Subject: Wheeled wall chaser for our catalogue

We sell site tools to electricians, plumbers and hire shops. Our customers still cut pipe and conduit grooves with a hand-held chaser, often overhead and in wet dust. We want a mobile lifting wall chaser that one person can set up and that carries and feeds the cutter itself. We expect to sell 200 a year.

It must cut brick and concrete 35 mm deep, 25 mm wide as supplied and adjustable up to 35 mm wide. Grooves run level, upright or at 45 degrees, with 1.1 m cut from one setting. Level grooves start 0.4 m above the floor, and upright ones reach 2.8 m. The cutter should travel back at 1.2 m/min or faster.

Please design for 300 N along the groove and 150 N into the wall, at any working height, and for 10 N m on the blade spindle when a blade snags.

It has to take the diamond blades we already stock, 159 mm across with a 22.23 mm bore. Our pump kit delivers water at 1 bar through a hose of 6 mm bore. Sites give us 220 V single phase at 25 A, and the cutter motor is to be rated at 4.8 kW.

Stowed, the machine must stand no higher than 1.75 m so that it travels upright in a van, and weigh no more than 65 kg so that two people can lift it over a step. It will be splashed with slurry every day and hosed down afterwards.

One stop button must halt cutter and feed, and nothing may restart by itself when the power returns. It should also stand on a 10 degree slope without tipping, as IEC 62841-1 asks.

**Design reasoning**

**Reach from a short machine**

The height sets the layout. An upright groove that ends at 2.8 m needs the cutter far above a machine that may stow at only 1.75 m. With a turning rail whose cutter reaches 599 mm from the pivot, the pivot must still rise to 2.2 m. A one-piece mast would then stand at least 2.33 m tall, so I use two stages: a slide that travels 1,030 mm, and an inner mast that rises another 1,130 mm. The pivot tops out at 2,515 mm.

For upright grooves I could keep the rail level and feed with the lift. But a rope only pulls. About 35 kg hangs on it, 343 N, and I allow 107 N for friction, which leaves 236 N to push down with, against 300 N wanted. So the whole rail turns and one feed drive serves every direction. A sprung plunger sets it in 15 degree steps.

One 2.5 mm rope does all the lifting. It runs from the winch over the outer mast, under the foot of the inner mast, over its head and down to the slide. The slide rises first, meets the top bar and takes the inner mast along. I reckon on 580 N at worst with the cutter at the rail's end. The rope breaks at 0.362 x 2.5² x 2,160 = 4.9 kN, and its end stop holds 4 kN. With a 3:1 winch and a 165 mm crank, the hand force is 580 x 28.75 / 3 / 165 = 34 N before losses, with the rope in its second layer on the drum.

The inner uprights are 38.1 mm square stainless tube with a 2 mm wall. At full depth the 300 N acts 637 mm ahead of them, so across their 312 mm spacing each sees 612 N. At 0.98 m above the upper guides that is 600 N m on 3,180 mm³, or 189 MPa against a yield of about 205. The sum takes the twist alone and treats each upright as a free cantilever. With the welded bars at top and foot, I estimate about 120 MPa under all loads together. That leaves out the 6 mm holes for the lower shoes' pins, which come to 30 mm below the guides; their notch has to be worked out.

**Keeping it on its wheels**

The cutter hangs well ahead of the front castors, and this is the hard part of the job. I estimate 58 kg in all, acting 250 mm inside the side wheels, which resists 140 N m along the wall. A level cut 1 m up asks for 300 N m. Ballast would have to weigh 160 / (0.25 x 9.81) = 65 kg, which doubles the machine. Instead a 12.7 mm pole beside the left post is jacked against the ceiling with 500 N. It adds about 220 N m when level cuts are fed to the left. It reaches a ceiling of 2.87 m.

What hangs in front of the mast is kept light: carriage plate, arm and swivel plate are 6.35 mm aluminium. The feed motor stays on the rail. A rack drive would put its 1.6 kg on the carriage, farther forward and moving from end to end.

**Feed, swivel and depth**

A roller chain pulls the carriage. A 24 V worm gearmotor gives 10 N m at 16 rpm, through 10:14 teeth and then a 10-tooth sprocket. That makes 16 x 10/14 x 127 = 1,451 mm/min and about 690 N before losses; I count on 600 N. On an upright rail it needs 300 N plus 142 N for the weight of carriage and head. The worm holds the load when the power is off. The rubber buffers allow 500 + 634 = 1,134 mm of travel; a limit switch trips shortly before each, which leaves about 1,120 mm.

At the rail's end the weight turns the swivel, and I allow 125 N m for it. On the 8 mm plunger at 84 mm radius that is 1.49 kN, or 30 MPa in shear. Two clamping levers grip the index disc as well. The hub's two bearings sit close together. At the lower end of an upright rail, 300 N along the groove, 150 N into the wall and the weight tilt the hub with about 310 N m. Two 6005 bearings, 38 mm apart, would each carry 8.2 kN alone, over their static rating of roughly 6.5 kN, so the hub is 88.9 mm across and takes 6305 bearings: 310 / 0.033 = 9.4 kN on each, rated about 11.6. What the clamps add is to be tested.

An M10 screw sets the depth over 40 mm and locks itself.

**The cutter**

I buy the motor, a right-angle unit with its own fan and an 8,500 rpm pinion of 17 teeth. A 36-tooth wheel brings the blades to 4,014 rpm, or 33 m/s at the rim. Meshed directly, the two gears would put the spindle 40 mm from the pinion, and a blade of 79.5 mm radius would run into the motor's head. A 57-tooth idler moves the spindle out to 125 mm. The blades then stand 43 mm in front of the gear case, enough for the full depth.

Five blades with 4.76 mm rings between them cut 27.8 mm over their segments. They leave thin ribs that are broken out afterwards. Seven blades make it 40.6 mm. A wide single tool would have to grind all that stone to dust.

At 10 N m the wheel's teeth carry 370 N, or about 370 x 4 / (14 x 1.5) = 70 MPa at the root, against some 300 for case-hardened teeth bent both ways. The tighter of the two keys bears 1,176 N on 7 x 2 mm, or 84 MPa, where even S235 yields at 235. With five blades fitted, a spray bar has a jet beside each face.

**Making 200 a year**

This volume suits sawn tube, laser-cut sheet and turned bar, with few special tools. Base, outer mast and rear frame are S235, welded in a jig and powder coated. Inner mast and rail are stainless, because rollers and shoes would rub a coating off. The mast's lower shoes do slide in the coated posts, and will wear the paint there. Bare S235 would rust, so the posts must become stainless too. The rollers are turned from acetal and the mast shoes milled from HDPE, so wet grit meets no greased slideway.

Gear case, cover and guard are sand-cast A356 with draft on their walls. Each gear casting has its bearing seats and dowel holes cut in one set-up, so that the shafts line up. The gears are hobbed from 16MnCr5 and case-hardened. Castors, winch, chains, switches and most electrics are bought.

**Wiring, assembly and service**

The motor draws 4,800 / 220 = 21.8 A through a C25 breaker with 30 mA residual-current protection. A held contactor drops out at stop or power loss, and a relay keeps the feed dead until its toggle has been through the middle. A sheet partition keeps the winch's wet rope from the mains wiring. The leads to rail and cutter hang in loops on a hook, which the user lets out for high cuts.

Assembly runs from the welded base through stay, inner mast, slide, swivel and rail to the cutter head and control box. In the gear case, bearings are pressed on loose shafts by their inner rings; the shafts then slide into their seats by hand, so no pressing force crosses a ball. To change blades, the user takes off the side skid, then the guard, then the flange nut.

**Check against the brief**

- Groove: met. 40 mm deep; 27.8 mm wide as supplied, a little over the 25 asked, and 40.6 mm with seven blades; any 15 degree step.
- Reach: heights met, with level grooves from 0.33 m and upright ones to 3.11 m at full depth.
- 1.1 m from one setting: the travel is there, about 1,120 mm between the limit switches. Missed for level grooves that must be straight, since the rail sags at the far end. The braces named below must hold that end up.
- Return speed: met, 1.45 m/min.
- Work forces at any height: missed. With the stay and the carriage in the middle, 360 N m holds 300 N only up to about 1.2 m. At the rail's right end the carriage and head take away 14.5 x 9.81 x 0.634 = 90 N m, and the limit is about 0.9 m. At the top, weight alone holds about 56 N along the wall, and 58 x 9.81 x 0.28 / 2.5 = 64 N into it. An upright cut fed downward tips it backward with 300 x 0.85 = 255 N m, against 160 N m of weight. Even with the base held down, I estimate 220 to 295 MPa in the S235 outer posts and head tie at the top. High cuts and downward ones need the feed's current limit set low. For the full forces the rail's ends must be braced to anchors in the wall; the braces have to be worked out, and setting up takes longer.
- Snag torque of 10 N m: met by my gears and keys; the bevel stage in the bought motor is to be tested.
- Supply and motor rating: met at the input. I count on only 5 N m at the spindle continuously, 2.1 kW, and 9 N m at peak.
- Blades and hose: they fit. Water flow and slurry resistance are to be tested. Hosing down is missed for the cutter motor: its air slots are open, so it must be wiped instead. It needs a baffled hood, to be tested with a water jet and for heat. It is missed for the control box too: its lid and back lack gaskets and need them, and the seats have to be worked out, since the back has no rim to press one on. Folding leaves the floor seam beside the electrics and the partition's lower corner open by up to 3 mm; a bead of polyurethane sealant closes both. The seam beside the winch stays open, to drain what comes in through the rope's slot. Feed motor, feed controller, laser, mains plug, toggle and push buttons are listed without a jet-proof rating and must be bought with one.
- Stowed height: met, 1,558 mm over the cord hooks.
- Mass: I budgeted 50 kg and the parts add up to about 58 kg. That is inside 65 kg, to be weighed; the changes have 7 kg left.
- Stop and restart: provided for in the wiring, to be tested.
- Set-up by one person: not shown. The crank is light, but how one user fixes braces and outriggers has to be worked out.
- Slope of 10 degrees: missed. On legs 60 mm shorter it would tip forward at atan(87/745) = 6.7 degrees with the front castors trailing. On these it does so at atan(145/745) = 11.0 degrees, and with them swung forward at 16. With the carriage at the rail's end I estimate 5 degrees sideways, and 2 to 3 with both stages up. It is wheeled lowered, with the carriage in the middle and the depth screwed back, and braked before anything is raised. In that state my estimate passes 10 degrees by only one, and by half of that with the depth out, so a tilt test must confirm it. Outriggers must hold it on that slope in every other state; their reach has to be worked out.
- Volume of 200 a year: the processes suit it; not costed.

Three more weak spots remain. Nothing catches the slide if the rope fails. Sprung catches on slide and inner mast must grip when it goes slack; what they bite on has to be worked out, and they are to be drop-tested. The blades have no brake. They stand 61 mm out of the guard, so a sprung shroud must cover them off the wall; how it clears the flap and the skid has to be worked out. The light rail lets the blades drop an estimated 6 mm at the far end of the stroke, so without the braces long level grooves are better cut in two settings.

None of these changes is in the model that follows yet. It must not be released before all of them are, since people could be hurt.

design.py (build123d, millimetres) builds the pieces and their assembly, and ends with product, the parts list, where each made piece names the folder of its shop programs. Its other words: bodies: what moves as one, the first standing still; joins: how the copies of a body hold; joints: a tree, each at 0 in the pose drawn; stops: copies that meet at the end of a range; couples: gears, screws, belts and cables; followers: pushed along until they touch; cables: drawn only; order: each copy with the way it comes from, and how far; show: about six seconds of the product at work; yearly: how many are made in a year; spec: the ratings, loads, sizes and flows of such a product; drives: what moves each axis; tools: tool points with their payload; tolerances: datums, sizes and fits that matter, by piece. Part 1 of 5:

FILE: design.py
"""Mobile lifting wall chaser: castor base, two-stage rope mast, swivelling rail, chain-fed carriage and a multi-blade cutter head."""

import math

from build123d import *


X, Y, Z = Vector(1, 0, 0), Vector(0, 1, 0), Vector(0, 0, 1)
ON_BASE = (Align.CENTER, Align.CENTER, Align.MIN)

# ---------------------------------------------------------------- stock
FLAT_W, FLAT_H, FLAT_WALL = 44.45, 22.225, 1.2  # base tube
SQUARE, MAST_TUBE, TUBE_WALL, TUBE_R, FRAME_WALL, FRAME_R = 28.575, 38.1, 1.0, 2, 2.4, 3.5
UPRIGHT_WALL, UPRIGHT_R = 2, 3  # the uprights carry the cut with both stages out
BOX_T, THIN, POST_T, CHASSIS_T, SHEET, STOUT, PLATE, THICK = 0.76, 1.21, 1.52, 1.9, 2.66, 3.42, 4.76, 9.53
ARM_T, RUBBER_T = 6.35, 3  # carriage and arm are aluminium, since they hang in front of the mast
VENT = 3  # lets the air out of a tube that is welded shut
LEAD, TIGHT, SEATED, PRESS = 0.5, 0.01, 0.015, 0.03  # lead-in chamfer; interference of a bearing's journal, of its seat in metal, and of dowels, hubs and seats in plastic
PITCH = {3: 0.5, 4: 0.7, 5: 0.8, 6: 1, 8: 1.25, 10: 1.5, 14: 2}
CLEAR = {3: 3.4, 4: 4.5, 5: 5.5, 6: 6.6, 8: 9, 10: 11}
ACROSS_FLATS = {4: 7, 5: 8, 6: 10, 8: 13, 10: 16}
BEARINGS = {"608": (8, 22, 7, 12.5), "6000": (10, 26, 8, 15.1), "6001": (12, 28, 8, 17.1), "6003": (17, 35, 10, 22.8), "6305": (25, 62, 17, 36.6)}  # bore, outside, width, inner ring
GEAR_BEARINGS, SEAT_PLAY = ("6000", "6001", "6003"), 0.01  # tight on idler and arbor, they slide into H7 seats in gear case and cover
SEATS = {size: (outside + SEAT_PLAY if size in GEAR_BEARINGS else outside - SEATED, wide) for size, (_, outside, wide, _) in BEARINGS.items()}
BUFFER_D, BUFFER_H, WASHER = 12, 4, 1.6

# ---------------------------------------------------------------- base
CASTOR_H, WHEEL_D, WHEEL_W, TYRE, CASTOR_TRAIL = 128, 100, 32, 15, 36
CASTOR_PLATE, CASTOR_HOLES, CASTOR_T, CASTOR_RACE, CASTOR_GAP = (92, 64), (74, 48), 3, 60, 40
LEG_X, LEG_FRONT, LEG_L, CASTOR_AHEAD = 255, -258, 580, 10  # the front castors' plates stand out of the legs, which reach forward for a 10 degree slope
LEG_REAR = LEG_FRONT + LEG_L
BASE_TOP = CASTOR_H + FLAT_H
CROSS_Y = (14, 150, LEG_REAR - FLAT_W / 2)
CASTOR_Y = (LEG_FRONT - CASTOR_AHEAD + CASTOR_PLATE[0] / 2, LEG_REAR - CASTOR_PLATE[0] / 2)
CASTORS = ((-LEG_X, CASTOR_Y[0], -100), (LEG_X, CASTOR_Y[0], 20), (-LEG_X, CASTOR_Y[1], 180), (LEG_X, CASTOR_Y[1], 205))  # x, y, swivel angle

# ---------------------------------------------------------------- outer mast and rear frame
POST_X, POST_W, POST_D, MAST_L = 185, 36, 54, 1400  # channel section
MAST_TOP, MAST_Y = BASE_TOP + MAST_L, POST_D / 2
TIE_Y, TIE_Z, TIE_H, TIE_ARM = 76, 1519, 44, 35
REAR_X, SHELF_TOP, SIDE_L, SLEEVE_HOLE = 167, 938, 308, 11.2
LEDGE, LEDGE_X, LEDGE_OUT, LEDGE_SCREWS = (112, 30), -5, 16, 93
HOOK_D, HOOK_Z, HOOK_OUT, HOOK_R, HOOK_BEND, HOOK_UP = 5, 1474, 28, 20, 95, 62

# ---------------------------------------------------------------- ceiling stay
POLE_D, POLE_WALL, POLE_BORE, POLE_Y, COLLAR_D, COLLAR_L, COLLAR_Z = 12.7, 2, 13, 11, 19.05, 16, (193, 945)
POLE_X = -POST_X - COLLAR_D / 2
POLE_PLUG_T, POLE_PLUG_L, STAY_TRAVEL = 2, 10, 1315  # reaches a ceiling 2.87 m high
POLE_L = MAST_L - POLE_PLUG_T
STAY_GUIDE_Z, STAY_GUIDE_H, STAY_GUIDE_R, STAY_TAIL = 1479, 26, 8.5, 26
JACK_AT, JACK_D, JACK_KEY_HOLE, STAY_JAW_W, STAY_JAW_BORE = 19, 8, 8, 18, 12.9  # the jaw tips over the edge of the screw's head, and locks itself from a friction of 0.2
JACK_Z = STAY_GUIDE_Z + STAY_GUIDE_H  # under the screw's head

# ---------------------------------------------------------------- inner mast
INNER_X, TOP_BAR_H = 137, 44.45  # inner faces of the uprights
MAST_TRAVEL = 1130
SHOE_H, SHOE_LEG, SHOE_PLAY, SHOE_CHAMFER, SHOE_PIN, SHOE_PIN_L, INSERT_D = 30, 24, 0.25, 2.5, 6, 45, 7
SHOE_X = INNER_X + MAST_TUBE
SHOE_BACK = POST_X - POST_T - SHOE_X - SHOE_PLAY
SHOE_W = POST_D - 2 * POST_T - 2 * SHOE_PLAY
SHOE_TOP_Z = MAST_TOP - SHOE_H / 2
JACK_TRAVEL = SHOE_TOP_Z - 10.5 / 2 - JACK_Z - JACK_D - PLATE  # until the stay's jaw meets the head of the shoe's screw
SHOE_Z = (BASE_TOP + SHOE_H / 2 + 3, SHOE_TOP_Z - SHOE_H - MAST_TRAVEL)

# ---------------------------------------------------------------- rollers and sheaves
AXLE, SPACER_D, SPACER_FOOT, SPACER_L, SPACER_BORE, SLEEVE_WALL = 8, 11.112, 15.875, 3.5, 8.2, 1.4
TREAD_D, FLANGE_D, FLANGE_T, ROLLER_PLAY, ROLLER_BORE = 30, 42, 6, 0.6, 18
ROLLER_SEAT = BEARINGS["608"][1] - PRESS
TRACK_GAP, TRACK_SET = 0.05, 3  # two rollers of each four are set to this gap in slots
SLIDE_ROLLER_W, CARRIAGE_ROLLER_W = (tube + ROLLER_PLAY + 2 * FLANGE_T for tube in (MAST_TUBE, SQUARE))
ROPE, SHEAVE_D, SHEAVE_ROOT, SHEAVE_W, SHEAVE_GROOVE = 2.5, 38, 28, 8.5, 4
ROPE_R, ROPE_OUT = (SHEAVE_ROOT + ROPE) / 2, SPACER_L + BEARINGS["608"][2] / 2
ROPE_PIN, ROPE_PIN_L, ROPE_PIN_EAR, ROPE_PIN_R = 4, 20, 6, 22  # keeper pins stand 1 off a sheave's rim, so a slack rope stays in its groove
HUNG_PINS, GUIDE_PIN = (45, 135), 225  # their angles
LUG_W, LUG_REACH, FOOT_LUG_W, FOOT_DROP = 70, 62, 44, 12  # the foot sheave hangs behind the base's front cross tube
TOP_SHEAVE = Vector(ROPE_R, MAST_Y - MAST_TUBE / 2, MAST_TOP - 5 - LUG_REACH)
FOOT_SHEAVE = Vector(-6, MAST_Y + MAST_TUBE / 2 + STOUT, BASE_TOP - FOOT_DROP)
TIE_SHEAVE = Vector(-92, TIE_Y, TIE_Z)
GUIDE_SHEAVE = Vector(-116 - ROPE_OUT, 122, 980)

# ---------------------------------------------------------------- lift slide and swivel
AXIS_Z, LIFT_DOWN, LIFT_UP = 745, 390, 640
SLIDE_W, SLIDE_H, SLIDE_T, SLIDE_ROLLER_Z, TONGUE_W, SLIDE_STOP_X = 280, 250, 7.94, 98, 40, 70
SLIDE_Y = MAST_Y - SLIDE_ROLLER_W / 2 - SPACER_L  # rear face
SLIDE_ROLLERS = [(side * (INNER_X - TREAD_D / 2 - TRACK_GAP), up * SLIDE_ROLLER_Z) for up in (1, -1) for side in (-1, 1)]
SLIDE_LUG, ROPE_LUG_Z, ROPE_EYE, ROPE_EYE_AT, ROPE_STOP = 30, 48, 5, 7, 20
STOP_UP_Z = MAST_TOP - TOP_BAR_H - LIFT_UP - BUFFER_H
STOP_DOWN_Z = BASE_TOP + SQUARE + LIFT_DOWN + BUFFER_H
DISC_D, DISC_BORE, INDEX_R, INDEX_COUNT, INDEX_PIN, INDEX_ANGLE = 200, 58, 84, 24, 8, -30
HUB_D, HUB_L, HUB_WAIST, HUB_FLANGE, HUB_PCD, HUB_SCREWS, HUB_BORE, HUB_FLOAT = 88.9, 50, 72, 17.5, 76, 6, 54, 0.15
STUB_FLANGE, STUB_FLANGE_T, STUB_PCD, STUB_SPIGOT, STUB_BORE, CAP_D, CAP_T = 60.325, 6, 48, 31, (14, 40), 31.75, 7
SWIVEL_W, SWIVEL_H, SWIVEL_T = 250, 380, 6.35
HUB_Y = SLIDE_Y - SLIDE_T - THIN - PLATE  # rear face
SWIVEL_Y = HUB_Y - HUB_L  # rear face
LOCK_R, LOCK_ANGLES, JAW_W, JAW_T, JAW_TOE, JAW_HEEL, JAW_PIN_AT, JAW_PIN, LEVER_STUD = 109, (240, 60), 25, 15, 19, 21, 15, 5, 25
PLUNGER_THREAD, PLUNGER_L, PLUNGER_TRAVEL, BOSS_D = 16, 26, 8, 25.4
BOSS_L = PLUNGER_L - SLIDE_T
STANDOFF_D, STANDOFF_L = 14.287, 25
STANDOFFS = [(side * 105, up * 181) for up in (1, -1) for side in (-1, 1)]
JUNCTION, JUNCTION_AT, JUNCTION_SCREWS = (50, 70, 34), (-97, 130), ((-13, -10), (-13, 10))

# ---------------------------------------------------------------- rail and feed drive
RAIL_L, RAIL_H, RAIL_X = 1590, 386, 204
RAIL_Y = SWIVEL_Y - SWIVEL_T - STANDOFF_L - SQUARE / 2
RAIL_FRONT, RAIL_IN = RAIL_Y - SQUARE / 2, RAIL_H / 2 - SQUARE
RAIL_LEFT, RAIL_RIGHT = (RAIL_X + side * (RAIL_L / 2 - SQUARE) for side in (-1, 1))  # inner faces
FEED_LEFT, FEED_RIGHT = 500, 634
CHAIN_PITCH, CHAIN_ROLLER, CHAIN_INSIDE, CHAIN_PLATE, CHAIN_H, CHAIN_PIN, CHAIN_W = 12.7, 7.75, 4.88, 1.3, 10.3, 4.09, 12.9  # ISO 606 chain 083
SMALL_TEETH, LARGE_TEETH, TOOTH_W, SPROCKET_HUB = 10, 14, 4.4, 27
LONG_LINKS, SHORT_LINKS, SHORT_SPAN, SHORT_ANGLE = 238, 24, 75.8, 18
LONG_SPAN = (LONG_LINKS - SMALL_TEETH) / 2 * CHAIN_PITCH
SHORT_LEAN = math.degrees(math.asin(CHAIN_PITCH / 2 * (1 / math.sin(math.pi / LARGE_TEETH) - 1 / math.sin(math.pi / SMALL_TEETH)) / SHORT_SPAN))  # of its runs
CHAIN_Y, CHAIN_Z, SHORT_CHAIN_Z, LAYSHAFT_X = -102, 710, 736, -518
IDLER_X = LAYSHAFT_X + LONG_SPAN
LUG_TOP, FORK_Z, MOTOR_SHELF_Z = 702.5, 724, 754
CLUSTER_Z = LUG_TOP + SPACER_L
CLUSTER_L, IDLER_L = MOTOR_SHELF_Z - SPACER_L - CLUSTER_Z, FORK_Z - SPACER_L - CLUSTER_Z
FEED_KEY_Z, SET_SCREW_Z = 7, 10  # from the motor sprocket's teeth
FEED_MOTOR = Vector(LAYSHAFT_X, CHAIN_Y, MOTOR_SHELF_Z + SHEET) + (X * SHORT_SPAN).rotate(Axis.Z, SHORT_ANGLE)
FEED_FLANGE, FEED_HOLES, FEED_SHAFT, FEED_CAN, FEED_CAN_Z, FEED_CAN_L, FEED_HIGH = 62, (40, 48), 12, 70, 92, 75, 127
BRACKET_END, BRACKET_REAR, BRACKET_LIP, BRACKET_STRAP = -407, -44, 32, 52
FORK_L, FORK_W, FORK_T, FORK_SLOT, FORK_LIP = 58, 36, STOUT, (26, 45), 28  # the slot takes up more than a pair of links; the lip is the carriage's end stop
BUFFER_LIP_X = RAIL_RIGHT - 62
SWITCH_PLATE, SWITCH_HOLES, SWITCH_BODY, SWITCH_IN = (44, 86), (25, 65), (34, 82, 25), 22
SWITCH_Y, SWITCH_Z = RAIL_FRONT + 8 + SHEET, AXIS_Z - RAIL_IN + 45  # the face that the switch lies on
SWITCH_PIVOT, LEVER_L, LEVER_ROLLER, LEVER_ROLLER_W, LEVER_OUT = 56, 85, 18, 8, 35
SWITCHES = ((RAIL_LEFT + SWITCH_IN, -20), (RAIL_RIGHT - SWITCH_IN, 220))  # x, angle of the lever
END_BAR, END_BAR_BOLTS = (12.7, 228), 176
RIVET_NUTS = {4: (6, 10, 4.5, 1), 6: (9, 14, 6.5, 1.5)}  # hole, length, thread, flange
LASER_X, LASER_SCREWS = 588, 40
RAIL_STUD = Vector(-150, RAIL_Y + SQUARE / 2, AXIS_Z - RAIL_H / 2 + SQUARE / 2)  # for the earth wire

# ---------------------------------------------------------------- carriage
CARRIAGE_LEFT, CARRIAGE_RIGHT, CARRIAGE_LOW, CARRIAGE_HIGH, CARRIAGE_R = 43, 283, -190, 172, 12
CARRIAGE_Y = RAIL_Y - CARRIAGE_ROLLER_W / 2 - SPACER_L  # rear face
CARRIAGE_ROLLERS = [(x, up * (RAIL_IN - TREAD_D / 2 - TRACK_GAP)) for x, up in ((113, 1), (268, 1), (58, -1), (268, -1))]
SPARE_HOLES = ((55, 152), (246, 139), (271, 139), (246, 109), (271, 109), (266, -2))
DOG_X, DOG_TEETH, KEEPER_SCREWS, KEEPER_W, KEEPER_T, KEEPER_GAP = LAYSHAFT_X + 53.5 * CHAIN_PITCH, 3, 30, 30, 24, 14
STRIKER_H, STRIKER_REACH, STRIKER_L = SWITCH_Y + LEVER_OUT + (LEVER_ROLLER_W + STOUT) / 2 - CARRIAGE_Y, 27, 40
STRIKERS = ((28.5, 638), (270, 623.5))  # x of the edge, z; each has swung its lever 25 degrees when the buffer meets, and the switch trips at 20
STOP_BAR, STOP_BAR_L, STOP_UP = 15.875, 41, 18
STOP_BARS = ((BRACKET_END + FEED_LEFT + BUFFER_H, MOTOR_SHELF_Z + STOP_UP), (BUFFER_LIP_X - FEED_RIGHT - BUFFER_H, FORK_Z + STOP_UP))  # x of the face, z
HINGE_D, HINGE_L, HINGE_PIN, HINGE_Z = 14, 80, 8, (648, 842)
HINGE_X, HINGE_Y = CARRIAGE_LEFT - HINGE_D / 2, CARRIAGE_Y - ARM_T / 2
ARM_Y, ARM_L, ARM_LOW, ARM_HIGH, ARM_TAB_L, ARM_TAB_HIGH = HINGE_Y - HINGE_D / 2, 328, 600, 780, 152, 841
ARM_X = HINGE_X - ARM_T / 2  # face toward the head
STRUT_W, STRUT_Z, STRUT_X, STRUT_ANGLE, STRUT_FOOT, STRUT_BOLT, STRUT_BOLT_UP = 44, 712, 251, 55, 27, 16, 11
STRUT_REACH = (STRUT_X - ARM_X - ARM_T) * math.tan(math.radians(STRUT_ANGLE))
PLUG_AT, PLUG_D, PLUG_L, CORD_D = Vector(275, -5, 650), 24, 74, 10
CLIP_SCREW, CLIP_ANGLE = (66, -172), 55  # of the cutter lead's clip
P_CLIP_D = 10  # diameter of the cable, pipe or hose that it holds
P_CLIP_W = 12  # width of the steel band
P_CLIP_T = 0.8  # thickness of the band
P_CLIP_LINER = 1.5  # thickness of the rubber under the band
P_CLIP_BEND = 1.5  # inner radius of the upper leg's bend
P_CLIP_HOLE = 5.3  # screw hole
P_CLIP_HX = 13.0  # from the bundle's axis to the screw
P_CLIP_END = 19.0  # from the bundle's axis to the legs' end
P_CLIP_RUN = 5.34  # straight rubber on the lower leg
P_CLIP_ARC = 285  # how far the rubber goes round the loop
P_CLIP_WIDE = 14.4  # width over the rubber
CLIP_UP, CLIP_LEGS = P_CLIP_T + P_CLIP_LINER + P_CLIP_D / 2, 2 * P_CLIP_T + 0.2
CLIP_WAY = X.rotate(Axis.Y, -CLIP_ANGLE)
CLIP_AT = Vector(CLIP_SCREW[0], CARRIAGE_Y - ARM_T, AXIS_Z + CLIP_SCREW[1]) - CLIP_WAY * P_CLIP_HX

# ---------------------------------------------------------------- depth sled
HEAD = Vector(-42, -458, 712)  # where the motor's axis meets the pinion's
DEPTH_TRAVEL, SLED_GAP, SLED_T = 40, 0.2, PLATE
SLED_X = ARM_X - SLED_GAP - SLED_T  # face toward the head
SLED_FRONT, SLED_REAR, SLED_LOW, SLED_HIGH, SLED_WINDOW, SLED_WINDOW_Y = -391, -196, 644, 780, 56, -330
STUDS, STUD_D, STUD_HEAD, STUD_HEAD_T = ((-378, 767), (-378, 657), (-256, 712)), 12, 19.05, 4
STUD_L = SLED_T + 2 * SLED_GAP
RING_Y, RING_WALL, RING_SLIT_Z, RING_SLIT, RING_EAR, RING_SCREW_X, RING_NOTCH = -378, 7, 30, 3, 12, 61, 10.5
STRAP_Y, STRAP_W, STRAP_TOP, STRAP_PLAY, SADDLE_H = -287, 20, 78, 0.3, 44
STRAP_TAB, STRAP_BOLT = STRAP_TOP + 40, STRAP_TOP + 26
DEPTH_X, DEPTH_Z, DEPTH_D, DEPTH_LUG_Y, DEPTH_NUT_Y, DEPTH_LUG_W, DEPTH_THREAD = -4, 620, 10, -204, -238, 26, 74
DEPTH_BEARING_T, DEPTH_BEARING_BORE, DEPTH_END_PLAY = 12.7, 10.5, 0.8  # takes the screw's thrust; the play leaves room for the rolled plate's thickness
KNOB_PIN, KNOB_PIN_AT, KNOB_HUB = 3, 7, 14
TICK_STEP, TICK_Z, TICK_L, ENGRAVED = 5, 772, (12, 7), 0.3  # the depth is read on the arm, at the sled's front edge
TICKS = [(ARM_Y - SLED_FRONT + k * TICK_STEP, TICK_Z - HEAD.Z, TICK_L[k % 2]) for k in range(DEPTH_TRAVEL // TICK_STEP + 1)]
SLED_STUD, ARM_STUD = Vector(SLED_X, -250, 746), Vector(ARM_X, -180, 765)  # for the earth wire

# ---------------------------------------------------------------- cutter head, from HEAD
MODULE, PINION_TEETH, IDLER_TEETH, WHEEL_TEETH, BACKLASH, GEAR_W = 1.5, 17, 57, 36, 0.12, 14
IDLER_HOLES, IDLER_HOLE, IDLER_HOLE_R = 6, 21, 25
TRAIN_ANGLE = -117
IDLER_AT = (X * MODULE * (PINION_TEETH + IDLER_TEETH) / 2).rotate(Axis.Z, TRAIN_ANGLE)
ARBOR_AT = IDLER_AT + (X * MODULE * (IDLER_TEETH + WHEEL_TEETH) / 2).rotate(Axis.Z, TRAIN_ANGLE)
CASE_TOP, GEAR_ROOM, END_PLAY = -41, 3, 0.2
CASE_WALL, CASE_DRAFT, CASE_BLEND, CASE_BOSS, CASE_BOSS_DEEP = 4.5, 3, 2.5, 6.5, 17
CASE_DEEP, BELLY_DEEP, NOSE_DEEP = GEAR_W + 2 * GEAR_ROOM, 30, 41  # inside, under the joint face
PINION_ROOM, IDLER_ROOM, NOSE_ROOM, NOSE_WELL, IDLER_BOSS = 19, 47.5, 31.5, 24, 17.5  # radii
NOSE = ((0, 73, 27), (19, 71, 26), (55, 48, 11))  # depth, width, corner radius
NOSE_END, NOSE_TIP, NOSE_TIP_L, NOSE_FOOT, NOSE_FOOT_H = NOSE[-1][0], 15, 9, 4.5, 3
NOSE_RIBS = [(Vector(-23, -30), Vector(-19, -19.5)), (Vector(23, -30), Vector(19, -19.5)), (Vector(37, 0), Vector(21, 0))]  # from the arbor, at the joint face and at the nose's end
CASE_SCREWS = [Vector(-26, 10), Vector(26, 10), *(IDLER_AT + (Y * side * 55).rotate(Axis.Z, TRAIN_ANGLE) for side in (-1, 1)), *(ARBOR_AT + top for top, _ in NOSE_RIBS[:2])]
CASE_DOWELS, DOWEL_D, DOWEL_L = (Vector(0, 26), ARBOR_AT + NOSE_RIBS[2][0]), 5, 16
COVER_T, COVER_SEAT, COVER_SPOT, COVER_PAD, COVER_RIB, COVER_DRAFT, COVER_BLEND = 6, 5, 10, 12, 8, 3, 2  # plate, under a screw's head, its spot face, the motor's pads
ARBOR_BOSS, ARBOR_BOSS_H, PILOT_BOSS, FLANGE_BOSS = 23, 19, 21, 7
SEAL_D, SEAL_W, RACE_D, RACE_L = 35, 7, 22, 16
WHEEL_KEY_Z, SLEEVE_KEY_Z = -CASE_DEEP / 2, 42  # from the joint face
MOTOR_FLANGE, MOTOR_FLANGE_T, MOTOR_HOLES, PILOT_D, PILOT_L, PINION_SHAFT = 80, 7, 65, 32, 10, 15  # the gear motor's mounting face
MOTOR_FACE, MOTOR_SCREWS = CASE_TOP + COVER_PAD, [Vector(i * MOTOR_HOLES / 2, j * MOTOR_HOLES / 2) for j in (-1, 1) for i in (-1, 1)]
COVER_PADS = [(Vector(), PILOT_BOSS), (IDLER_AT, IDLER_BOSS), *((centre, FLANGE_BOSS) for centre in MOTOR_SCREWS)]
BEVEL_R, BEVEL_CROWN, BEVEL_TOP, BEVEL_REAR, NECK_W = 34, 44, 48, 44, 54
GUARD_SCREWS, GUARD_PAD, GUARD_SPOT = (Vector(28, -14), Vector(-18, 16)), 16, 13
MOTOR_D, SHIELD_D, SHIELD_L, SHIELD_COLLAR, SHIELD_COLLAR_T, SHIELD_SEAT = 112, 101, 37, 116, 3, RING_Y - THICK - HEAD.Y - BEVEL_REAR
ROLL_PIN_AT, ROLL_PIN_PLAY = SHIELD_SEAT + THICK / 2, 0.1
OUTLET_AT, OUTLET_D, OUTLETS, HOUSING_SCREWS, HOUSING_SCREW_AT = 14, 11, range(0, 360, 18), (45, 135, 225, 315), SHIELD_L + 6
TAPER_AT, BRUSH_AT, BRUSH_D, HOUSING_L, TAIL_D, MOTOR_CAP_L, MOTOR_CAP_SCREWS, CORD_HOLE = 142, 159, 16, 192, 98, 46, 50, 14
MOTOR_TERMINALS, TERMINAL_BLOCK, TERMINAL_ROOM = 27, (20, 10, 29), (24, 26, 31)  # under the axis, in the cap
CORD_OUT = HEAD + (0, BEVEL_REAR + HOUSING_L + MOTOR_CAP_L / 2, 2 - TAIL_D / 2)
BLADE_D, BLADE_BORE, BLADE_T, SEGMENT_T, SEGMENT_H, SEGMENTS, BLADES = 159, 22.23, 1.6, 2.4, 11, 14, 5  # 22.23 is the standard blade bore
RING_D, RING_T, RINGS, CLAMP_D, SLEEVE_FLANGE, SLEEVE_L, SLEEVE_FLATS = 40, PLATE, 6, 44, 6, 40, 41  # takes one to seven blades, for a groove up to 40 wide
SLEEVE_AT = CASE_TOP + BEARINGS["6003"][2] + RACE_L
NUT_FLANGE_T, NUT_BOSS, NUT_H, NUT_RECESS, ARBOR_THREAD, ARBOR_RELIEF = 15, 24, 23, 11, 22, 4
STACK_Z = SLEEVE_AT + SLEEVE_FLANGE
STACK_TOP = STACK_Z + BLADES * BLADE_T + RINGS * RING_T
ARBOR_STEP, ARBOR_THREAD_AT = SLEEVE_AT - CASE_TOP - LEAD, STACK_Z + SLEEVE_L - CASE_TOP  # from the joint face
GUARD_LEFT, GUARD_FRONT, GUARD_RIGHT, GUARD_REAR, GUARD_LOW = -96, -130, (64, 42), 39, -10  # the right wall leans in from front to rear
GUARD_WALL, GUARD_DRAFT, GUARD_BLEND, GUARD_SIDE_STOCK = 3.5, 1, 6, 3
CROWN_X = (-104, -50, -5, 30, 70)
CROWN = ((-138, (68, 69, 69, 62, 52)), (-45, (64, 66, 66, 61, 53)), (44, (56, 58, 58, 56, 52)))  # y, and the roof's heights at CROWN_X
MOUTH_RIGHT, MOUTH_REAR, MOUTH_TOP = 27, -28, (57, 50)  # the blades' opening; its lip falls from left to right
NECK_GAP = (-44, -45, 45)  # the gear motor's opening: x and y of its corner, and its top
SIGHT_AT, SIGHT, HANG_HOLE, HANG_HOLE_AT = Vector(-68, -83), (42, 18, 5), 6, Vector(46, -104)  # length, width, radius at the tips
GUARD_BOSSES = ((26, 63, 58), (20, 63, 58))  # diameter, top, seat of the screw
FLAP_SCREWS, SKID_SCREWS, GUARD_RIB = ((46, 36), (46, 2)), ((-14, 38), (-14, 2)), (10, 8)
NIPPLE_AT, NIPPLE_Z, NIPPLE_PAD, NIPPLE_PAD_T, NIPPLE_THREAD = Vector(-72, 10), 54, 20, 8, 14
SPRAY_HEAD, SPRAY_HEAD_L, SPRAY_FLATS, SPRAY_D, SPRAY_L, SPRAY_BORE, SPRAY_FLOOR, SPRAY_THREAD, JET_D = 15.875, 16, 14, 11, 68, 5, 4, 9, 1.2
JETS = [STACK_Z + RING_T / 2 + k * (RING_T + BLADE_T) - NIPPLE_Z for k in range(RINGS)]  # one beside each face of the blades
SPRAY_WAY = (ARBOR_AT - NIPPLE_AT).normalized()

# ---------------------------------------------------------------- control box and winch
BOX_LEFT, BOX_FRONT, BOX_W, BOX_D, BOX_H, LID_SKIRT, COVER_FLANGE, CRANK_FLANGE = -193, 205, 343, 155, 214, 21, 16, 26
BOX_AT = Vector(BOX_LEFT, BOX_FRONT, SHELF_TOP)
WINCH_AT, WINCH_HOLES, WINCH_BASE, WINCH_T, WINCH_WIDE = Vector(-135, 280, SHELF_TOP + BOX_T), (102, 56), 122, 3, 80
DRUM_CORE, DRUM_W, DRUM_FLANGE, DRUM_Z, WINCH_GEAR, WINCH_SHAFT, WINCH_RATIO = 50, 20, 86, 51, 41.2, 16, 3
CRANK_AT, CRANK_R, CRANK_HUB, CRANK_GRIP, CRANK_ANGLE = Vector(35.2, 0, 93.2), 165, 26, 105, 90
SHELF_Y = (WINCH_AT.Y - WINCH_HOLES[0] / 2, WINCH_AT.Y + WINCH_HOLES[0] / 2)
WINCH_X = (WINCH_AT.X - WINCH_HOLES[1] / 2, WINCH_AT.X + WINCH_HOLES[1] / 2)
BOX_BOLT_X = -WINCH_X[1]
ROPE_SLOT, ROPE_SLOT_AT = (68, 24), (-130, 972)
BUTTON_Y, TOGGLE_X, BUTTON_X, BUTTON_HOLE, TOGGLE_HOLE = 283, -100, (-19, 62), 22.3, 12.2  # IEC 60947-5-1 panel hole
LID_TOP = SHELF_TOP + BOX_H + 2 * BOX_T
LID_SCREW_Z = SHELF_TOP + BOX_H - LID_SKIRT / 2
GLAND_Y, GLANDS = 322, ((25, 14, 1085), (12, 6, 1052), (20, CORD_D, 1015), (20, CORD_D, 978))  # thread, cable, z: feed loom, signal lead, cutter lead, supply cord
COVER_SCREW_Z, COVER_SCREW_IN = (22, 178), 9
PARTITION_X, PARTITION_FLANGE, PARTITION_GAP, EDGE_SEAL, GROMMET_AT, GROMMET_HOLE = -77, 10, 1.5, (4, 10, 0.6), (320, 1095), 8  # seal: width, height, squeeze
CONTROLLER_AT, CONTROLLER, CONTROLLER_FACE, CONTROLLER_SCREWS, CONTROLLER_KNOBS = Vector(36, BOX_FRONT + BOX_D, 1092), (64, 42, 28), (92, 52, 3), 80, 36
CHASSIS_LEFT, CHASSIS_W, CHASSIS_Y, CHASSIS_H, DIN_Z, DIN_SCREWS = -74, 214, 213, 118, 1028, 190
DIN_W, DIN_H = 35, 7.5  # EN 60715 top-hat rail
MODULES = {"Control fuse": (-66, 8, 62, 52), "Power supply": (-40, 40, 125, 113), "Soft starter": (4, 45, 90, 70), "Contactor": (51, 45, 78, 74), "Breaker": (93, 36, 86, 70), "Terminal block": (125, 24, 56, 42)}  # x, width, height, depth
GLAND_L, GLAND_THREAD, BUTTON_THREAD, BUTTON_DEEP = 24, 9, 22, 47
EARTH_STUDS = {"lid": (Vector(110, 335, LID_TOP - BOX_T), -Z), "shell": (Vector(0, BOX_FRONT + BOX_T, 1120), Y), "back": (Vector(125, BOX_FRONT + BOX_D - BOX_T, 1050), -Y)}
EARTH_AT, MAINS_PLUG, TAG_AT, TAG_L = (125, 36), Vector(REAR_X, 80, SHELF_TOP + 14), PLUG_AT + (0, 0, 72), 34
BOARD, BOARD_T, BOARD_HOLES, BOARD_AT, BOARD_UP = (104, 56), 1.6, (96, 48), (40, 328), 8
TERMINALS = {"supply": (-34, -20), "motor": (32, -20), "toggle": (-30, 20), "speed": (-5, 20), "signals": (24, 20)}  # on the board


def at(point, z=Z, x=None):
    """A place: its origin, and where the piece's z and x point."""
    return Location(Plane(point, x_dir=(Y if abs(z.X) > 0.9 else X) if x is None else x, z_dir=z))


def polar(radius, angle):
    return radius * math.cos(math.radians(angle)), radius * math.sin(math.radians(angle))


def grid(across, along):
    return [(i * across / 2, j * along / 2) for j in (-1, 1) for i in (-1, 1)]


def radial(radius, z, angles):
    return [at((*polar(radius, angle), z), Vector(*polar(1, angle)), Z) for angle in angles]


def pitch_radius(teeth):
    return CHAIN_PITCH / 2 / math.sin(math.pi / teeth)


# ================================================================ sketches that several pieces share
def tube_section(wide, high, wall=TUBE_WALL, radius=TUBE_R):
    with BuildSketch() as section:
        RectangleRounded(wide, high, radius)
        RectangleRounded(wide - 2 * wall, high - 2 * wall, radius - wall, mode=Mode.SUBTRACT)
    return section.sketch


def folded(line, thick):
    """Section of folded sheet. The metal lies left of the line; inside radii are one thickness."""
    near = [Vector(*point) for point in line]
    ways = [(b - a).normalized() for a, b in zip(near, near[1:])]
    lefts = [Z.cross(way) for way in ways]
    mitres = [lefts[0], *((a + b) / (1 + a.dot(b)) for a, b in zip(lefts, lefts[1:])), lefts[-1]]
    far = [point + mitre * thick for point, mitre in zip(near, mitres)]
    with BuildSketch() as section:
        Polygon(*near, *far[::-1], align=None)
        for k in range(1, len(near) - 1):
            outside, inside = (near[k], far[k]) if ways[k - 1].cross(ways[k]).Z > 0 else (far[k], near[k])
            fillet(section.vertices().sort_by_distance(outside)[0], 2 * thick)
            fillet(section.vertices().sort_by_distance(inside)[0], thick)
    return section.sketch


def outline(*corners):
    """A polygon; a corner's third number is its radius."""
    with BuildSketch() as shape:
        with BuildLine():
            Polyline(*[corner[:2] for corner in corners], close=True)
        make_face()
        for x, y, *radius in corners:
            if radius:
                fillet(shape.vertices().sort_by_distance((x, y, 0))[0], radius[0])
    return shape.sketch


def steps(sizes, start=0.0, bore=False):
    """Radius and z along a row of (diameter, length), with a lead-in at both ends and, except in a bore, on every shoulder more than 1 high."""
    points, way = [], -1 if bore else 1
    for k, (d, length) in enumerate(sizes):
        before, after = (sizes[j][0] if 0 <= j < len(sizes) else None for j in (k - 1, k + 1))
        lead = way * LEAD * (length > 3 * LEAD)
        for other, z, inward in ((before, start, 1), (after, start + length, -1)):
            stands_out = other is None or (not bore and d - other > 4 * LEAD)
            ends = [(d / 2 - lead, z), (d / 2, z + inward * LEAD)] if stands_out and lead else [(d / 2, z)]
            points += ends[::inward]
        start += length
    return points


def half_section(outside, inside=None, start=0.0):
    """Half section of a turned piece about z, from rows of (diameter, length)."""
    outer = steps(outside, start)
    inner = steps(inside, start, bore=True) if inside else [(0, start), (0, outer[-1][1])]
    return Plane.XZ * outline(*outer, *inner[::-1])


def tapped_hole(d, depth):
    """Cuts a blind thread, with its core hole three pitches deeper, at the current locations."""
    Hole(d / 2, depth)
    Hole(round(d - PITCH[d], 1) / 2, depth + 3 * PITCH[d])


def seat_hole(d, depth):
    """Cuts a bore with a lead-in at the current locations."""
    Hole(d / 2, depth)
    Cone(d / 2, d / 2 + LEAD, LEAD, align=(Align.CENTER, Align.CENTER, Align.MAX), mode=Mode.SUBTRACT)


def keyway(wide, length):
    """Outline of a DIN 6885 A key, along y."""
    with BuildSketch() as slot:
        SlotOverall(length, wide, rotation=90)
    return slot.sketch


def flank(teeth, shift=0.0, dedendum=1.25):
    """Root, start, middle and tip of an involute flank, for a tooth that points along +x."""
    pitch, pressure = MODULE * teeth / 2, math.radians(20)
    base, root, tip = pitch * math.cos(pressure), pitch - (dedendum - shift) * MODULE, pitch + (1 + shift) * MODULE
    half = (MODULE * (math.pi / 2 + 2 * shift * math.tan(pressure)) - BACKLASH) / (2 * pitch) + math.tan(pressure) - pressure
    start = max(base, root + 0.1)
    rolls = [(r, math.acos(min(base / r, 1))) for r in (root, start, (start + tip) / 2, tip)]
    return [Vector(*polar(r, math.degrees(half - math.tan(roll) + roll))) for r, roll in rolls]


def spur_outline(teeth):
    upper = flank(teeth)
    lower = [Vector(point.X, -point.Y) for point in upper]
    with BuildSketch() as gear:
        with BuildLine():
            for k in range(teeth):
                a, b, c, d, e, f, g, h = (point.rotate(Axis.Z, 360 * k / teeth) for point in lower + upper[::-1])
                Line(a, b)
                ThreePointArc(b, c, d)
                Line(d, e)
                ThreePointArc(e, f, g)
                Polyline(g, h, lower[0].rotate(Axis.Z, 360 * (k + 1) / teeth))
        make_face()
    return gear.sketch


def sprocket_outline(teeth):
    """ISO 606 teeth; a gap points along +x."""
    pitch, seat, flank_r, half = pitch_radius(teeth), 0.51 * CHAIN_ROLLER, 0.12 * CHAIN_ROLLER * (teeth + 2), 62
    end = Vector(pitch, 0) + Vector(*polar(seat, 180 - half))
    centre = Vector(pitch, 0) + Vector(*polar(seat + flank_r, 180 - half))
    middle, tip = (centre + Vector(*polar(flank_r, math.degrees(along / flank_r) - half)) for along in (2.2, 4.4))
    with BuildSketch() as wheel:
        with BuildLine():
            for k in range(teeth):
                side = [Vector(point.X, -point.Y) for point in (tip, middle, end)]
                a, b, c, d, e, f, g = (point.rotate(Axis.Z, 360 * k / teeth) for point in (*side, Vector(pitch - seat, 0), end, middle, tip))
                ThreePointArc(a, b, c)
                ThreePointArc(c, d, e)
                ThreePointArc(e, f, g)
                Line(g, side[0].rotate(Axis.Z, 360 * (k + 1) / teeth))
        make_face()
    return wheel.sketch


# ================================================================ base, outer mast and rear frame
def make_leg():
    with BuildPart() as leg:
        extrude(tube_section(FLAT_W, FLAT_H, FLAT_WALL), LEG_L / 2, both=True)
    return leg.part


def make_cross_tube():
    with BuildPart() as tube:
        extrude(tube_section(FLAT_W, FLAT_H, FLAT_WALL), LEG_X - FLAT_W / 2, both=True)
        with Locations(at((0, -FLAT_H / 2, 0), -Y)):
            Hole(VENT / 2, 2 * FLAT_WALL)
    return tube.part


def make_post():
    with BuildPart() as post:
        extrude(folded([(-POST_W, -POST_D / 2), (0, -POST_D / 2), (0, POST_D / 2), (-POST_W, POST_D / 2)], POST_T), MAST_L, dir=Z)
        with Locations(at((0, 0, SHOE_TOP_Z - BASE_TOP), X)):
            Hole(CLEAR[6] / 2)
    return post.part


def make_head_tie():
    out = POST_X + STOUT
    with BuildPart() as tie:
        extrude(folded([(out, -TIE_ARM), (out, STOUT), (-out, STOUT), (-out, -TIE_ARM)], STOUT), TIE_H / 2, both=True)
        with Locations(at((TIE_SHEAVE.X, 0, 0), -Y)):
            Hole(SPACER_BORE / 2)
            with Locations(*[polar(ROPE_PIN_R, angle) for angle in HUNG_PINS]):
                Hole((ROPE_PIN - PRESS) / 2)
    return tie.part


def make_rear_post():
    with BuildPart() as post:
        extrude(tube_section(SQUARE, SQUARE), SHELF_TOP - SQUARE - BASE_TOP)
        with Locations(at((0, SQUARE / 2, SQUARE), Y)):
            Hole(VENT / 2, 2 * TUBE_WALL)
    return post.part


def make_side_tube():
    with BuildPart() as tube:
        extrude(tube_section(SQUARE, SQUARE, FRAME_WALL, FRAME_R), SIDE_L)
        with Locations(*[at((WINCH_X[0] + REAR_X, 0, y - POST_D), -Y) for y in SHELF_Y]):
            Hole(SLEEVE_HOLE / 2)
    return tube.part


def make_shelf_tube():
    with BuildPart() as tube:
        extrude(tube_section(SQUARE, SQUARE, FRAME_WALL, FRAME_R), REAR_X - SQUARE / 2, both=True)
        with Locations(*[at((0, 0, side * BOX_BOLT_X), Y) for side in (-1, 1)]):
            Hole(SLEEVE_HOLE / 2)
    return tube.part


def make_shelf_ledge():
    """The origin is on the front face of the shelf's tube."""
    with BuildPart() as ledge:
        with BuildSketch():
            with Locations((0, -LEDGE_OUT)):
                RectangleRounded(*LEDGE, 3, align=(Align.CENTER, Align.MIN))
            with Locations((0, -LEDGE_OUT / 2)), GridLocations(LEDGE_SCREWS, 0, 2, 1):
                Circle(CLEAR[4] / 2, mode=Mode.SUBTRACT)
        extrude(amount=CHASSIS_T)
    return ledge.part


def make_guide_cheek():
    back, top = SHELF_Y[0] - SQUARE / 2 - GUIDE_SHEAVE.Y, SHELF_TOP - GUIDE_SHEAVE.Z - FRAME_R
    low = top - SQUARE + 2 * FRAME_R
    with BuildPart() as cheek:
        with BuildSketch():
            add(outline((back, low), (back, top), (back - 30, top, 10), (12, 12), (-14, -10), (back - 50, low, 20)))
            Circle(SHEAVE_D / 2)
            with Locations(polar(ROPE_PIN_R / 2, GUIDE_PIN)):
                SlotCenterToCenter(ROPE_PIN_R, 2 * ROPE_PIN_EAR, rotation=GUIDE_PIN)
            with Locations(polar(ROPE_PIN_R, GUIDE_PIN)):
                Circle((ROPE_PIN - PRESS) / 2, mode=Mode.SUBTRACT)
            Circle(AXLE / 2 + 0.25, mode=Mode.SUBTRACT)
        extrude(amount=STOUT)
    return cheek.part


def make_hook():
    with BuildPart() as hook:
        with BuildLine(Plane.XZ) as path:
            Line((0, 0), (HOOK_OUT, 0))
            JernArc((HOOK_OUT, 0), (1, 0), HOOK_R, HOOK_BEND)
            end = (HOOK_OUT + polar(HOOK_R, HOOK_BEND - 90)[0], HOOK_R + polar(HOOK_R, HOOK_BEND - 90)[1])
            PolarLine(end, HOOK_UP, HOOK_BEND)
        with BuildSketch(Plane.YZ):
            Circle(HOOK_D / 2)
        sweep(path=path.line)
    return hook.part


def make_pole_collar():
    with BuildPart() as collar:
        revolve(half_section([(COLLAR_D, COLLAR_L)], [(POLE_BORE, COLLAR_L)], -COLLAR_L / 2), Axis.Z)
    return collar.part


def stay_guide_outline():
    """The origin is on the pole's axis; the flat side lies on the post."""
    with BuildSketch() as shape:
        add(outline((COLLAR_D / 2, -STAY_GUIDE_R, 3), (COLLAR_D / 2, STAY_TAIL), (-STAY_GUIDE_R, STAY_TAIL, 4), (-STAY_GUIDE_R, -STAY_GUIDE_R, 8)))
    return shape.sketch


def make_stay_guide():
    with BuildPart() as guide:
        extrude(stay_guide_outline(), STAY_GUIDE_H, dir=Z)
        Hole(POLE_BORE / 2)
        with Locations((0, JACK_AT)):
            Hole(JACK_D / 2)
    return guide.part


def make_stay_jaw():
    """The pole slides up through it. The jack screw lifts its tail, so that it cocks, bites and presses the pole against the ceiling."""
    with BuildPart() as jaw:
        with BuildSketch():
            with Locations((0, JACK_AT / 2)):
                SlotCenterToCenter(JACK_AT, STAY_JAW_W, rotation=90)
        extrude(amount=PLATE)
        Hole(STAY_JAW_BORE / 2)
        with Locations((0, JACK_AT)):
            Hole(JACK_KEY_HOLE / 2)  # the key reaches the screw here
    return jaw.part


def make_stay_pole():
    with BuildPart() as pole:
        with BuildSketch():
            Circle(POLE_D / 2)
            Circle(POLE_D / 2 - POLE_WALL, mode=Mode.SUBTRACT)
        extrude(amount=POLE_L)
    return pole.part


# ================================================================ inner mast
def make_upright():
    with BuildPart() as upright:
        extrude(tube_section(MAST_TUBE, MAST_TUBE, UPRIGHT_WALL, UPRIGHT_R), MAST_L)
        with Locations(*[at((MAST_TUBE / 2 - SHOE_LEG / 2, 0, z - BASE_TOP), Y) for z in SHOE_Z]):
            Hole(SHOE_PIN / 2 + 0.05)
    return upright.part


def mast_bar(high):
    with BuildPart() as bar:
        extrude(tube_section(MAST_TUBE, high, FLAT_WALL), INNER_X, both=True)
        with Locations(at((MAST_TUBE / 2, 0, INNER_X / 2), X)):
            Hole(VENT / 2, 2 * FLAT_WALL)
    return bar.part


def make_top_bar():
    return mast_bar(TOP_BAR_H)


def make_foot_bar():
    return mast_bar(SQUARE)


def make_mast_shoe():
    """Of a sliding grade of polyethylene."""
    with BuildPart() as shoe:
        with Locations((-SHOE_LEG, 0, 0)):
            Box(SHOE_LEG + SHOE_BACK, SHOE_W, SHOE_H, align=(Align.MIN, Align.CENTER, Align.CENTER))
        chamfer(shoe.edges().filter_by(Axis.Z).group_by(Axis.X)[-1], SHOE_CHAMFER)
        Box(SHOE_LEG, MAST_TUBE + 2 * SHOE_PLAY, SHOE_H, align=(Align.MAX, Align.CENTER, Align.CENTER), mode=Mode.SUBTRACT)
        with Locations(at((-SHOE_LEG / 2, 0, 0), Y)):
            Hole((SHOE_PIN - PRESS) / 2)  # pinned to the upright
        with Locations(at((0, 0, 0), X)):
            Hole(INSERT_D / 2)  # or screwed to the post by an insert
    return shoe.part


def make_sheave_lug():
    with BuildPart() as lug:
        with BuildSketch():
            add(outline((-LUG_W / 2, LUG_REACH, 3), (-LUG_W / 2, LUG_REACH - 20, 10), (-16, 4), (16, 4), (LUG_W / 2, LUG_REACH - 20, 10), (LUG_W / 2, LUG_REACH, 3)))
            Circle(SHEAVE_D / 2)
            Circle(SPACER_BORE / 2, mode=Mode.SUBTRACT)
            with Locations(*[polar(ROPE_PIN_R, angle) for angle in HUNG_PINS]):
                Circle((ROPE_PIN - PRESS) / 2, mode=Mode.SUBTRACT)
        extrude(amount=STOUT)
    return lug.part


def make_foot_lug():
    """The origin is the sheave's axis; y points down, to the keeper pins."""
    half, top = FOOT_LUG_W / 2, TUBE_R + 3 - FOOT_DROP - SQUARE
    with BuildPart() as lug:
        with BuildSketch():
            add(outline((-half, top, 3), (half, top, 3), (half, half, ROPE_PIN_EAR), (-half, half, ROPE_PIN_EAR)))
            Circle(SPACER_BORE / 2, mode=Mode.SUBTRACT)
            with Locations(*[polar(ROPE_PIN_R, angle) for angle in HUNG_PINS]):
                Circle((ROPE_PIN - PRESS) / 2, mode=Mode.SUBTRACT)
        extrude(amount=STOUT)
    return lug.part

def make_sheave():
    outside, wide = SEATS["608"]
    with BuildPart() as sheave:
        revolve(half_section([(SHEAVE_D, SHEAVE_W)], [(outside, wide), (outside - 3, SHEAVE_W - wide)]), Axis.Z)
        with BuildSketch(Plane.XZ):
            with Locations((SHEAVE_ROOT / 2 + SHEAVE_D / 4, wide / 2)):
                SlotOverall(SHEAVE_D / 2, SHEAVE_GROOVE)
        revolve(axis=Axis.Z, mode=Mode.SUBTRACT)
    return sheave.part


def sleeve(length):
    with BuildPart() as piece:
        with BuildSketch():
            Circle(SPACER_D / 2)
            Circle(SPACER_D / 2 - SLEEVE_WALL, mode=Mode.SUBTRACT)
        extrude(amount=length)
    return piece.part


def make_spacer():
    """Its foot stands on a plate, its nose on a bearing's inner ring."""
    with BuildPart() as spacer:
        revolve(half_section([(SPACER_FOOT, SPACER_L - 1), (SPACER_D, 1)]), Axis.Z)
        Hole(SPACER_BORE / 2)
    return spacer.part


def make_crush_sleeve():
    return sleeve(SQUARE)


def make_slide_sleeve():
    return sleeve(SLIDE_ROLLER_W - 2 * BEARINGS["608"][2])


def make_carriage_sleeve():
    return sleeve(CARRIAGE_ROLLER_W - 2 * BEARINGS["608"][2])


def make_layshaft_sleeve():
    return sleeve(CLUSTER_L - 2 * BEARINGS["608"][2])


def roller(wide):
    seat, deep = ROLLER_SEAT, BEARINGS["608"][2]
    with BuildPart() as piece:
        revolve(half_section([(FLANGE_D, wide)], [(seat, deep), (ROLLER_BORE, wide - 2 * deep), (seat, deep)]), Axis.Z)
        with BuildSketch(Plane.XZ):
            with Locations((TREAD_D / 2, FLANGE_T)):
                Rectangle(FLANGE_D, wide - 2 * FLANGE_T, align=Align.MIN)
        revolve(axis=Axis.Z, mode=Mode.SUBTRACT)
    return piece.part


def make_slide_roller():
    return roller(SLIDE_ROLLER_W)


def make_carriage_roller():
    return roller(CARRIAGE_ROLLER_W)


# ================================================================ lift slide and swivel
def make_slide_plate():
    w, h, tip = SLIDE_W / 2, SLIDE_H / 2, STOP_DOWN_Z - AXIS_Z - 3
    left, right = SLIDE_STOP_X - TONGUE_W / 2, SLIDE_STOP_X + TONGUE_W / 2
    with BuildPart() as plate:
        with BuildSketch():
            add(outline((-w, -h, 15), (left, -h, 8), (left, tip, 5), (right, tip, 5), (right, -h, 8), (w, -h, 15), (w, -75, 15), (w - 45, -25, 30), (w - 60, 30, 30), (w, 75, 15),
                        (w, h, 15), (45, h, 10), (25, 80, 20), (-25, 80, 20), (-45, h, 10), (-w, h, 15), (-w, 75, 15), (60 - w, 30, 30), (60 - w, -30, 30), (-w, -75, 15)))
            Circle(STUB_SPIGOT / 2 + 0.15, mode=Mode.SUBTRACT)
            with Locations(*SLIDE_ROLLERS[::2]):
                Circle(SPACER_BORE / 2, mode=Mode.SUBTRACT)
            with Locations(*SLIDE_ROLLERS[1::2]):
                SlotCenterToCenter(TRACK_SET, SPACER_BORE, mode=Mode.SUBTRACT)
            with Locations(polar(INDEX_R, INDEX_ANGLE)):
                Circle(PLUNGER_THREAD / 2 + 0.25, mode=Mode.SUBTRACT)
            with Locations(*[polar(LOCK_R, angle) for angle in LOCK_ANGLES]):
                Circle(CLEAR[10] / 2, mode=Mode.SUBTRACT)
            with Locations(*[polar(LOCK_R + JAW_PIN_AT, angle) for angle in LOCK_ANGLES]):
                Circle(CLEAR[JAW_PIN] / 2, mode=Mode.SUBTRACT)
        extrude(amount=SLIDE_T)
        with Locations((0, 0, SLIDE_T)), PolarLocations(STUB_PCD / 2, HUB_SCREWS):
            CounterSinkHole(CLEAR[6] / 2, 1.12 * 6, counter_sink_angle=90)
    return plate.part


def make_slide_lug():
    with BuildPart() as lug:
        with BuildSketch():
            add(outline((0, -SLIDE_LUG / 2), (SLIDE_LUG, -SLIDE_LUG / 2, 5), (SLIDE_LUG, SLIDE_LUG / 2, 5), (0, SLIDE_LUG / 2)))
            with Locations((TOP_SHEAVE.Y + ROPE_OUT - SLIDE_Y, ROPE_EYE_AT)):
                Circle(ROPE_EYE / 2, mode=Mode.SUBTRACT)
        extrude(amount=SLIDE_T)
    return lug.part


def make_stub_axle():
    spigot, journal = SLIDE_Y - HUB_Y, HUB_L + HUB_FLOAT
    with BuildPart() as axle:
        revolve(half_section([(STUB_FLANGE, STUB_FLANGE_T), (STUB_SPIGOT, spigot), (BEARINGS["6305"][0] - 0.01, journal)], start=-STUB_FLANGE_T), Axis.Z)
        with Locations((0, 0, spigot + journal)):
            tapped_hole(8, 17)
        with Locations(at(-Z * STUB_FLANGE_T, -Z)):
            Hole(STUB_BORE[0] / 2, STUB_BORE[1])
        with PolarLocations(STUB_PCD / 2, HUB_SCREWS):
            Hole(6 / 2)
    return axle.part


def make_plunger_boss():
    with BuildPart() as boss:
        revolve(half_section([(BOSS_D, BOSS_L)], [(PLUNGER_THREAD, BOSS_L)]), Axis.Z)
    return boss.part


def make_lock_jaw():
    with BuildPart() as jaw:
        with Locations((-JAW_TOE, 0, 0)):
            Box(JAW_TOE + JAW_HEEL, JAW_W, JAW_T, align=(Align.MIN, Align.CENTER, Align.MIN))
        with Locations((JAW_PIN_AT - JAW_PIN - 1, 0, 0)):
            Box(2 * JAW_TOE, JAW_W, PLATE, align=(Align.MAX, Align.CENTER, Align.MIN), mode=Mode.SUBTRACT)  # the toe laps the disc
        Hole(10 / 2)
        with Locations((JAW_PIN_AT, 0)):
            Hole((JAW_PIN - PRESS) / 2)
    return jaw.part


def make_lock_pad():
    """It fills the gap behind the disc, which the jaw then grips on both faces."""
    with BuildPart() as pad:
        with BuildSketch():
            with Locations(((JAW_HEEL - JAW_TOE) / 2, 0)):
                RectangleRounded(JAW_TOE + JAW_HEEL, JAW_W, 2)
            Circle(CLEAR[10] / 2, mode=Mode.SUBTRACT)
            with Locations((JAW_PIN_AT, 0)):
                Circle(CLEAR[JAW_PIN] / 2, mode=Mode.SUBTRACT)
        extrude(amount=THIN)
    return pad.part


def make_index_disc():
    with BuildPart() as disc:
        with BuildSketch():
            Circle(DISC_D / 2)
            Circle(DISC_BORE / 2, mode=Mode.SUBTRACT)
            with PolarLocations(INDEX_R, INDEX_COUNT):
                Circle(INDEX_PIN / 2 + 0.15, mode=Mode.SUBTRACT)
            with PolarLocations(58, 6, start_angle=30):
                Circle(16.5, mode=Mode.SUBTRACT)
        extrude(amount=PLATE)
        with Locations((0, 0, PLATE)), PolarLocations(HUB_PCD / 2, HUB_SCREWS):
            CounterSinkHole(CLEAR[6] / 2, 1.12 * 6, counter_sink_angle=90)
    return disc.part


def make_swivel_hub():
    seat, deep = SEATS["6305"]
    with BuildPart() as hub:
        revolve(half_section([(HUB_D, HUB_FLANGE), (HUB_WAIST, HUB_L - 2 * HUB_FLANGE), (HUB_D, HUB_FLANGE)], [(seat, deep), (HUB_BORE, HUB_L - 2 * deep), (seat, deep)]), Axis.Z)
        with Locations(at((0, 0, 0), -Z), at((0, 0, HUB_L))), PolarLocations(HUB_PCD / 2, HUB_SCREWS):
            tapped_hole(6, 13)
    return hub.part


def make_axle_cap():
    with BuildPart() as cap:
        revolve(half_section([(CAP_D, CAP_T)]), Axis.Z)
        with Locations((0, 0, CAP_T)):
            CounterSinkHole(CLEAR[8] / 2, 1.12 * 8, counter_sink_angle=90)
    return cap.part


def make_swivel_plate():
    with BuildPart() as plate:
        with BuildSketch():
            RectangleRounded(SWIVEL_W, SWIVEL_H, 8)
            Circle(DISC_BORE / 2, mode=Mode.SUBTRACT)
            with Locations(*STANDOFFS):
                Circle(CLEAR[8] / 2, mode=Mode.SUBTRACT)
        extrude(amount=SWIVEL_T)
        with Locations((*JUNCTION_AT, SWIVEL_T)), Locations(*JUNCTION_SCREWS):
            Hole(CLEAR[5] / 2)
        with Locations((0, 0, SWIVEL_T)), PolarLocations(HUB_PCD / 2, HUB_SCREWS):
            CounterSinkHole(CLEAR[6] / 2, 1.12 * 6, counter_sink_angle=90)
    return plate.part


# ================================================================ rail and feed drive
def mitred(length):
    """A rail tube along z; the frame's outside is toward +x."""
    long, short = length / 2 + 1, length / 2 - SQUARE - 1
    with BuildPart() as tube:
        extrude(tube_section(SQUARE, SQUARE), length / 2, both=True)
        extrude(Plane.XZ * outline((SQUARE / 2 + 1, -long), (SQUARE / 2 + 1, long), (-SQUARE / 2 - 1, short), (-SQUARE / 2 - 1, -short)), SQUARE, both=True, mode=Mode.INTERSECT)
    return tube.part


def make_rail_tube():
    with BuildPart() as tube:
        add(mitred(RAIL_L))
        with Locations(*[at((SQUARE / 2, 0, LASER_X - RAIL_X + side * LASER_SCREWS / 2), X) for side in (-1, 1)]):
            Hole(RIVET_NUTS[4][0] / 2, 2 * TUBE_WALL)
    return tube.part


def make_rail_end():
    with BuildPart() as tube:
        add(mitred(RAIL_H))
        with Locations(*[at((SQUARE / 2, 0, side * END_BAR_BOLTS / 2), X) for side in (-1, 1)]):
            Hole(RIVET_NUTS[6][0] / 2, 2 * TUBE_WALL)
    return tube.part


def make_standoff():
    with BuildPart() as standoff:
        revolve(half_section([(STANDOFF_D, STANDOFF_L)]), Axis.Z)
        with Locations((0, 0, STANDOFF_L)):
            tapped_hole(8, 15)
    return standoff.part


def make_end_bar():
    with BuildPart() as bar:
        Box(END_BAR[0], SQUARE, END_BAR[1])
        with Locations(*[at((0, 0, side * END_BAR_BOLTS / 2), X) for side in (-1, 1)]):
            Hole(CLEAR[6] / 2)
    return bar.part


def make_motor_bracket():
    """Shelf, L-shaped face and buffer wall; the origin is the shelf's left front corner."""
    corner, bend = Vector(RAIL_LEFT, RAIL_FRONT, MOTOR_SHELF_Z), 2 * SHEET
    length, deep, high = BRACKET_END - RAIL_LEFT, BRACKET_REAR - RAIL_FRONT, AXIS_Z + RAIL_IN - MOTOR_SHELF_Z
    face = length - bend - 1
    with BuildPart() as bracket:
        extrude(Plane.YZ * folded([(0, high), (0, 0), (deep, 0)], SHEET), face, dir=X)
        extrude(Plane.XZ * outline((-1, BRACKET_LIP), (length - BRACKET_STRAP, BRACKET_LIP, 3), (length - BRACKET_STRAP, high + 1), (-1, high + 1)), bend, both=True, mode=Mode.SUBTRACT)
        extrude(Plane.XZ.offset(-bend - 3) * folded([(face - 10, 0), (length, 0), (length, BRACKET_LIP)], SHEET), deep - bend - 3, dir=Y)
        with Locations(Vector(LAYSHAFT_X, CHAIN_Y, MOTOR_SHELF_Z) - corner):
            Hole(SPACER_BORE / 2)
        with Locations(FEED_MOTOR - corner):
            Hole(FEED_SHAFT / 2 + 4)
            with Locations(*grid(*FEED_HOLES)):
                Hole(CLEAR[6] / 2)
    return bracket.part


def make_sprocket_lug():
    with BuildPart() as lug:
        with BuildSketch():
            add(outline((0, -FORK_W / 2), (FORK_L, -FORK_W / 2, 8), (FORK_L, FORK_W / 2, 8), (0, FORK_W / 2)))
            with Locations((sum(FORK_SLOT) / 2, 0)):
                SlotCenterToCenter(FORK_SLOT[1] - FORK_SLOT[0], SPACER_BORE, mode=Mode.SUBTRACT)
        extrude(amount=SHEET)
    return lug.part
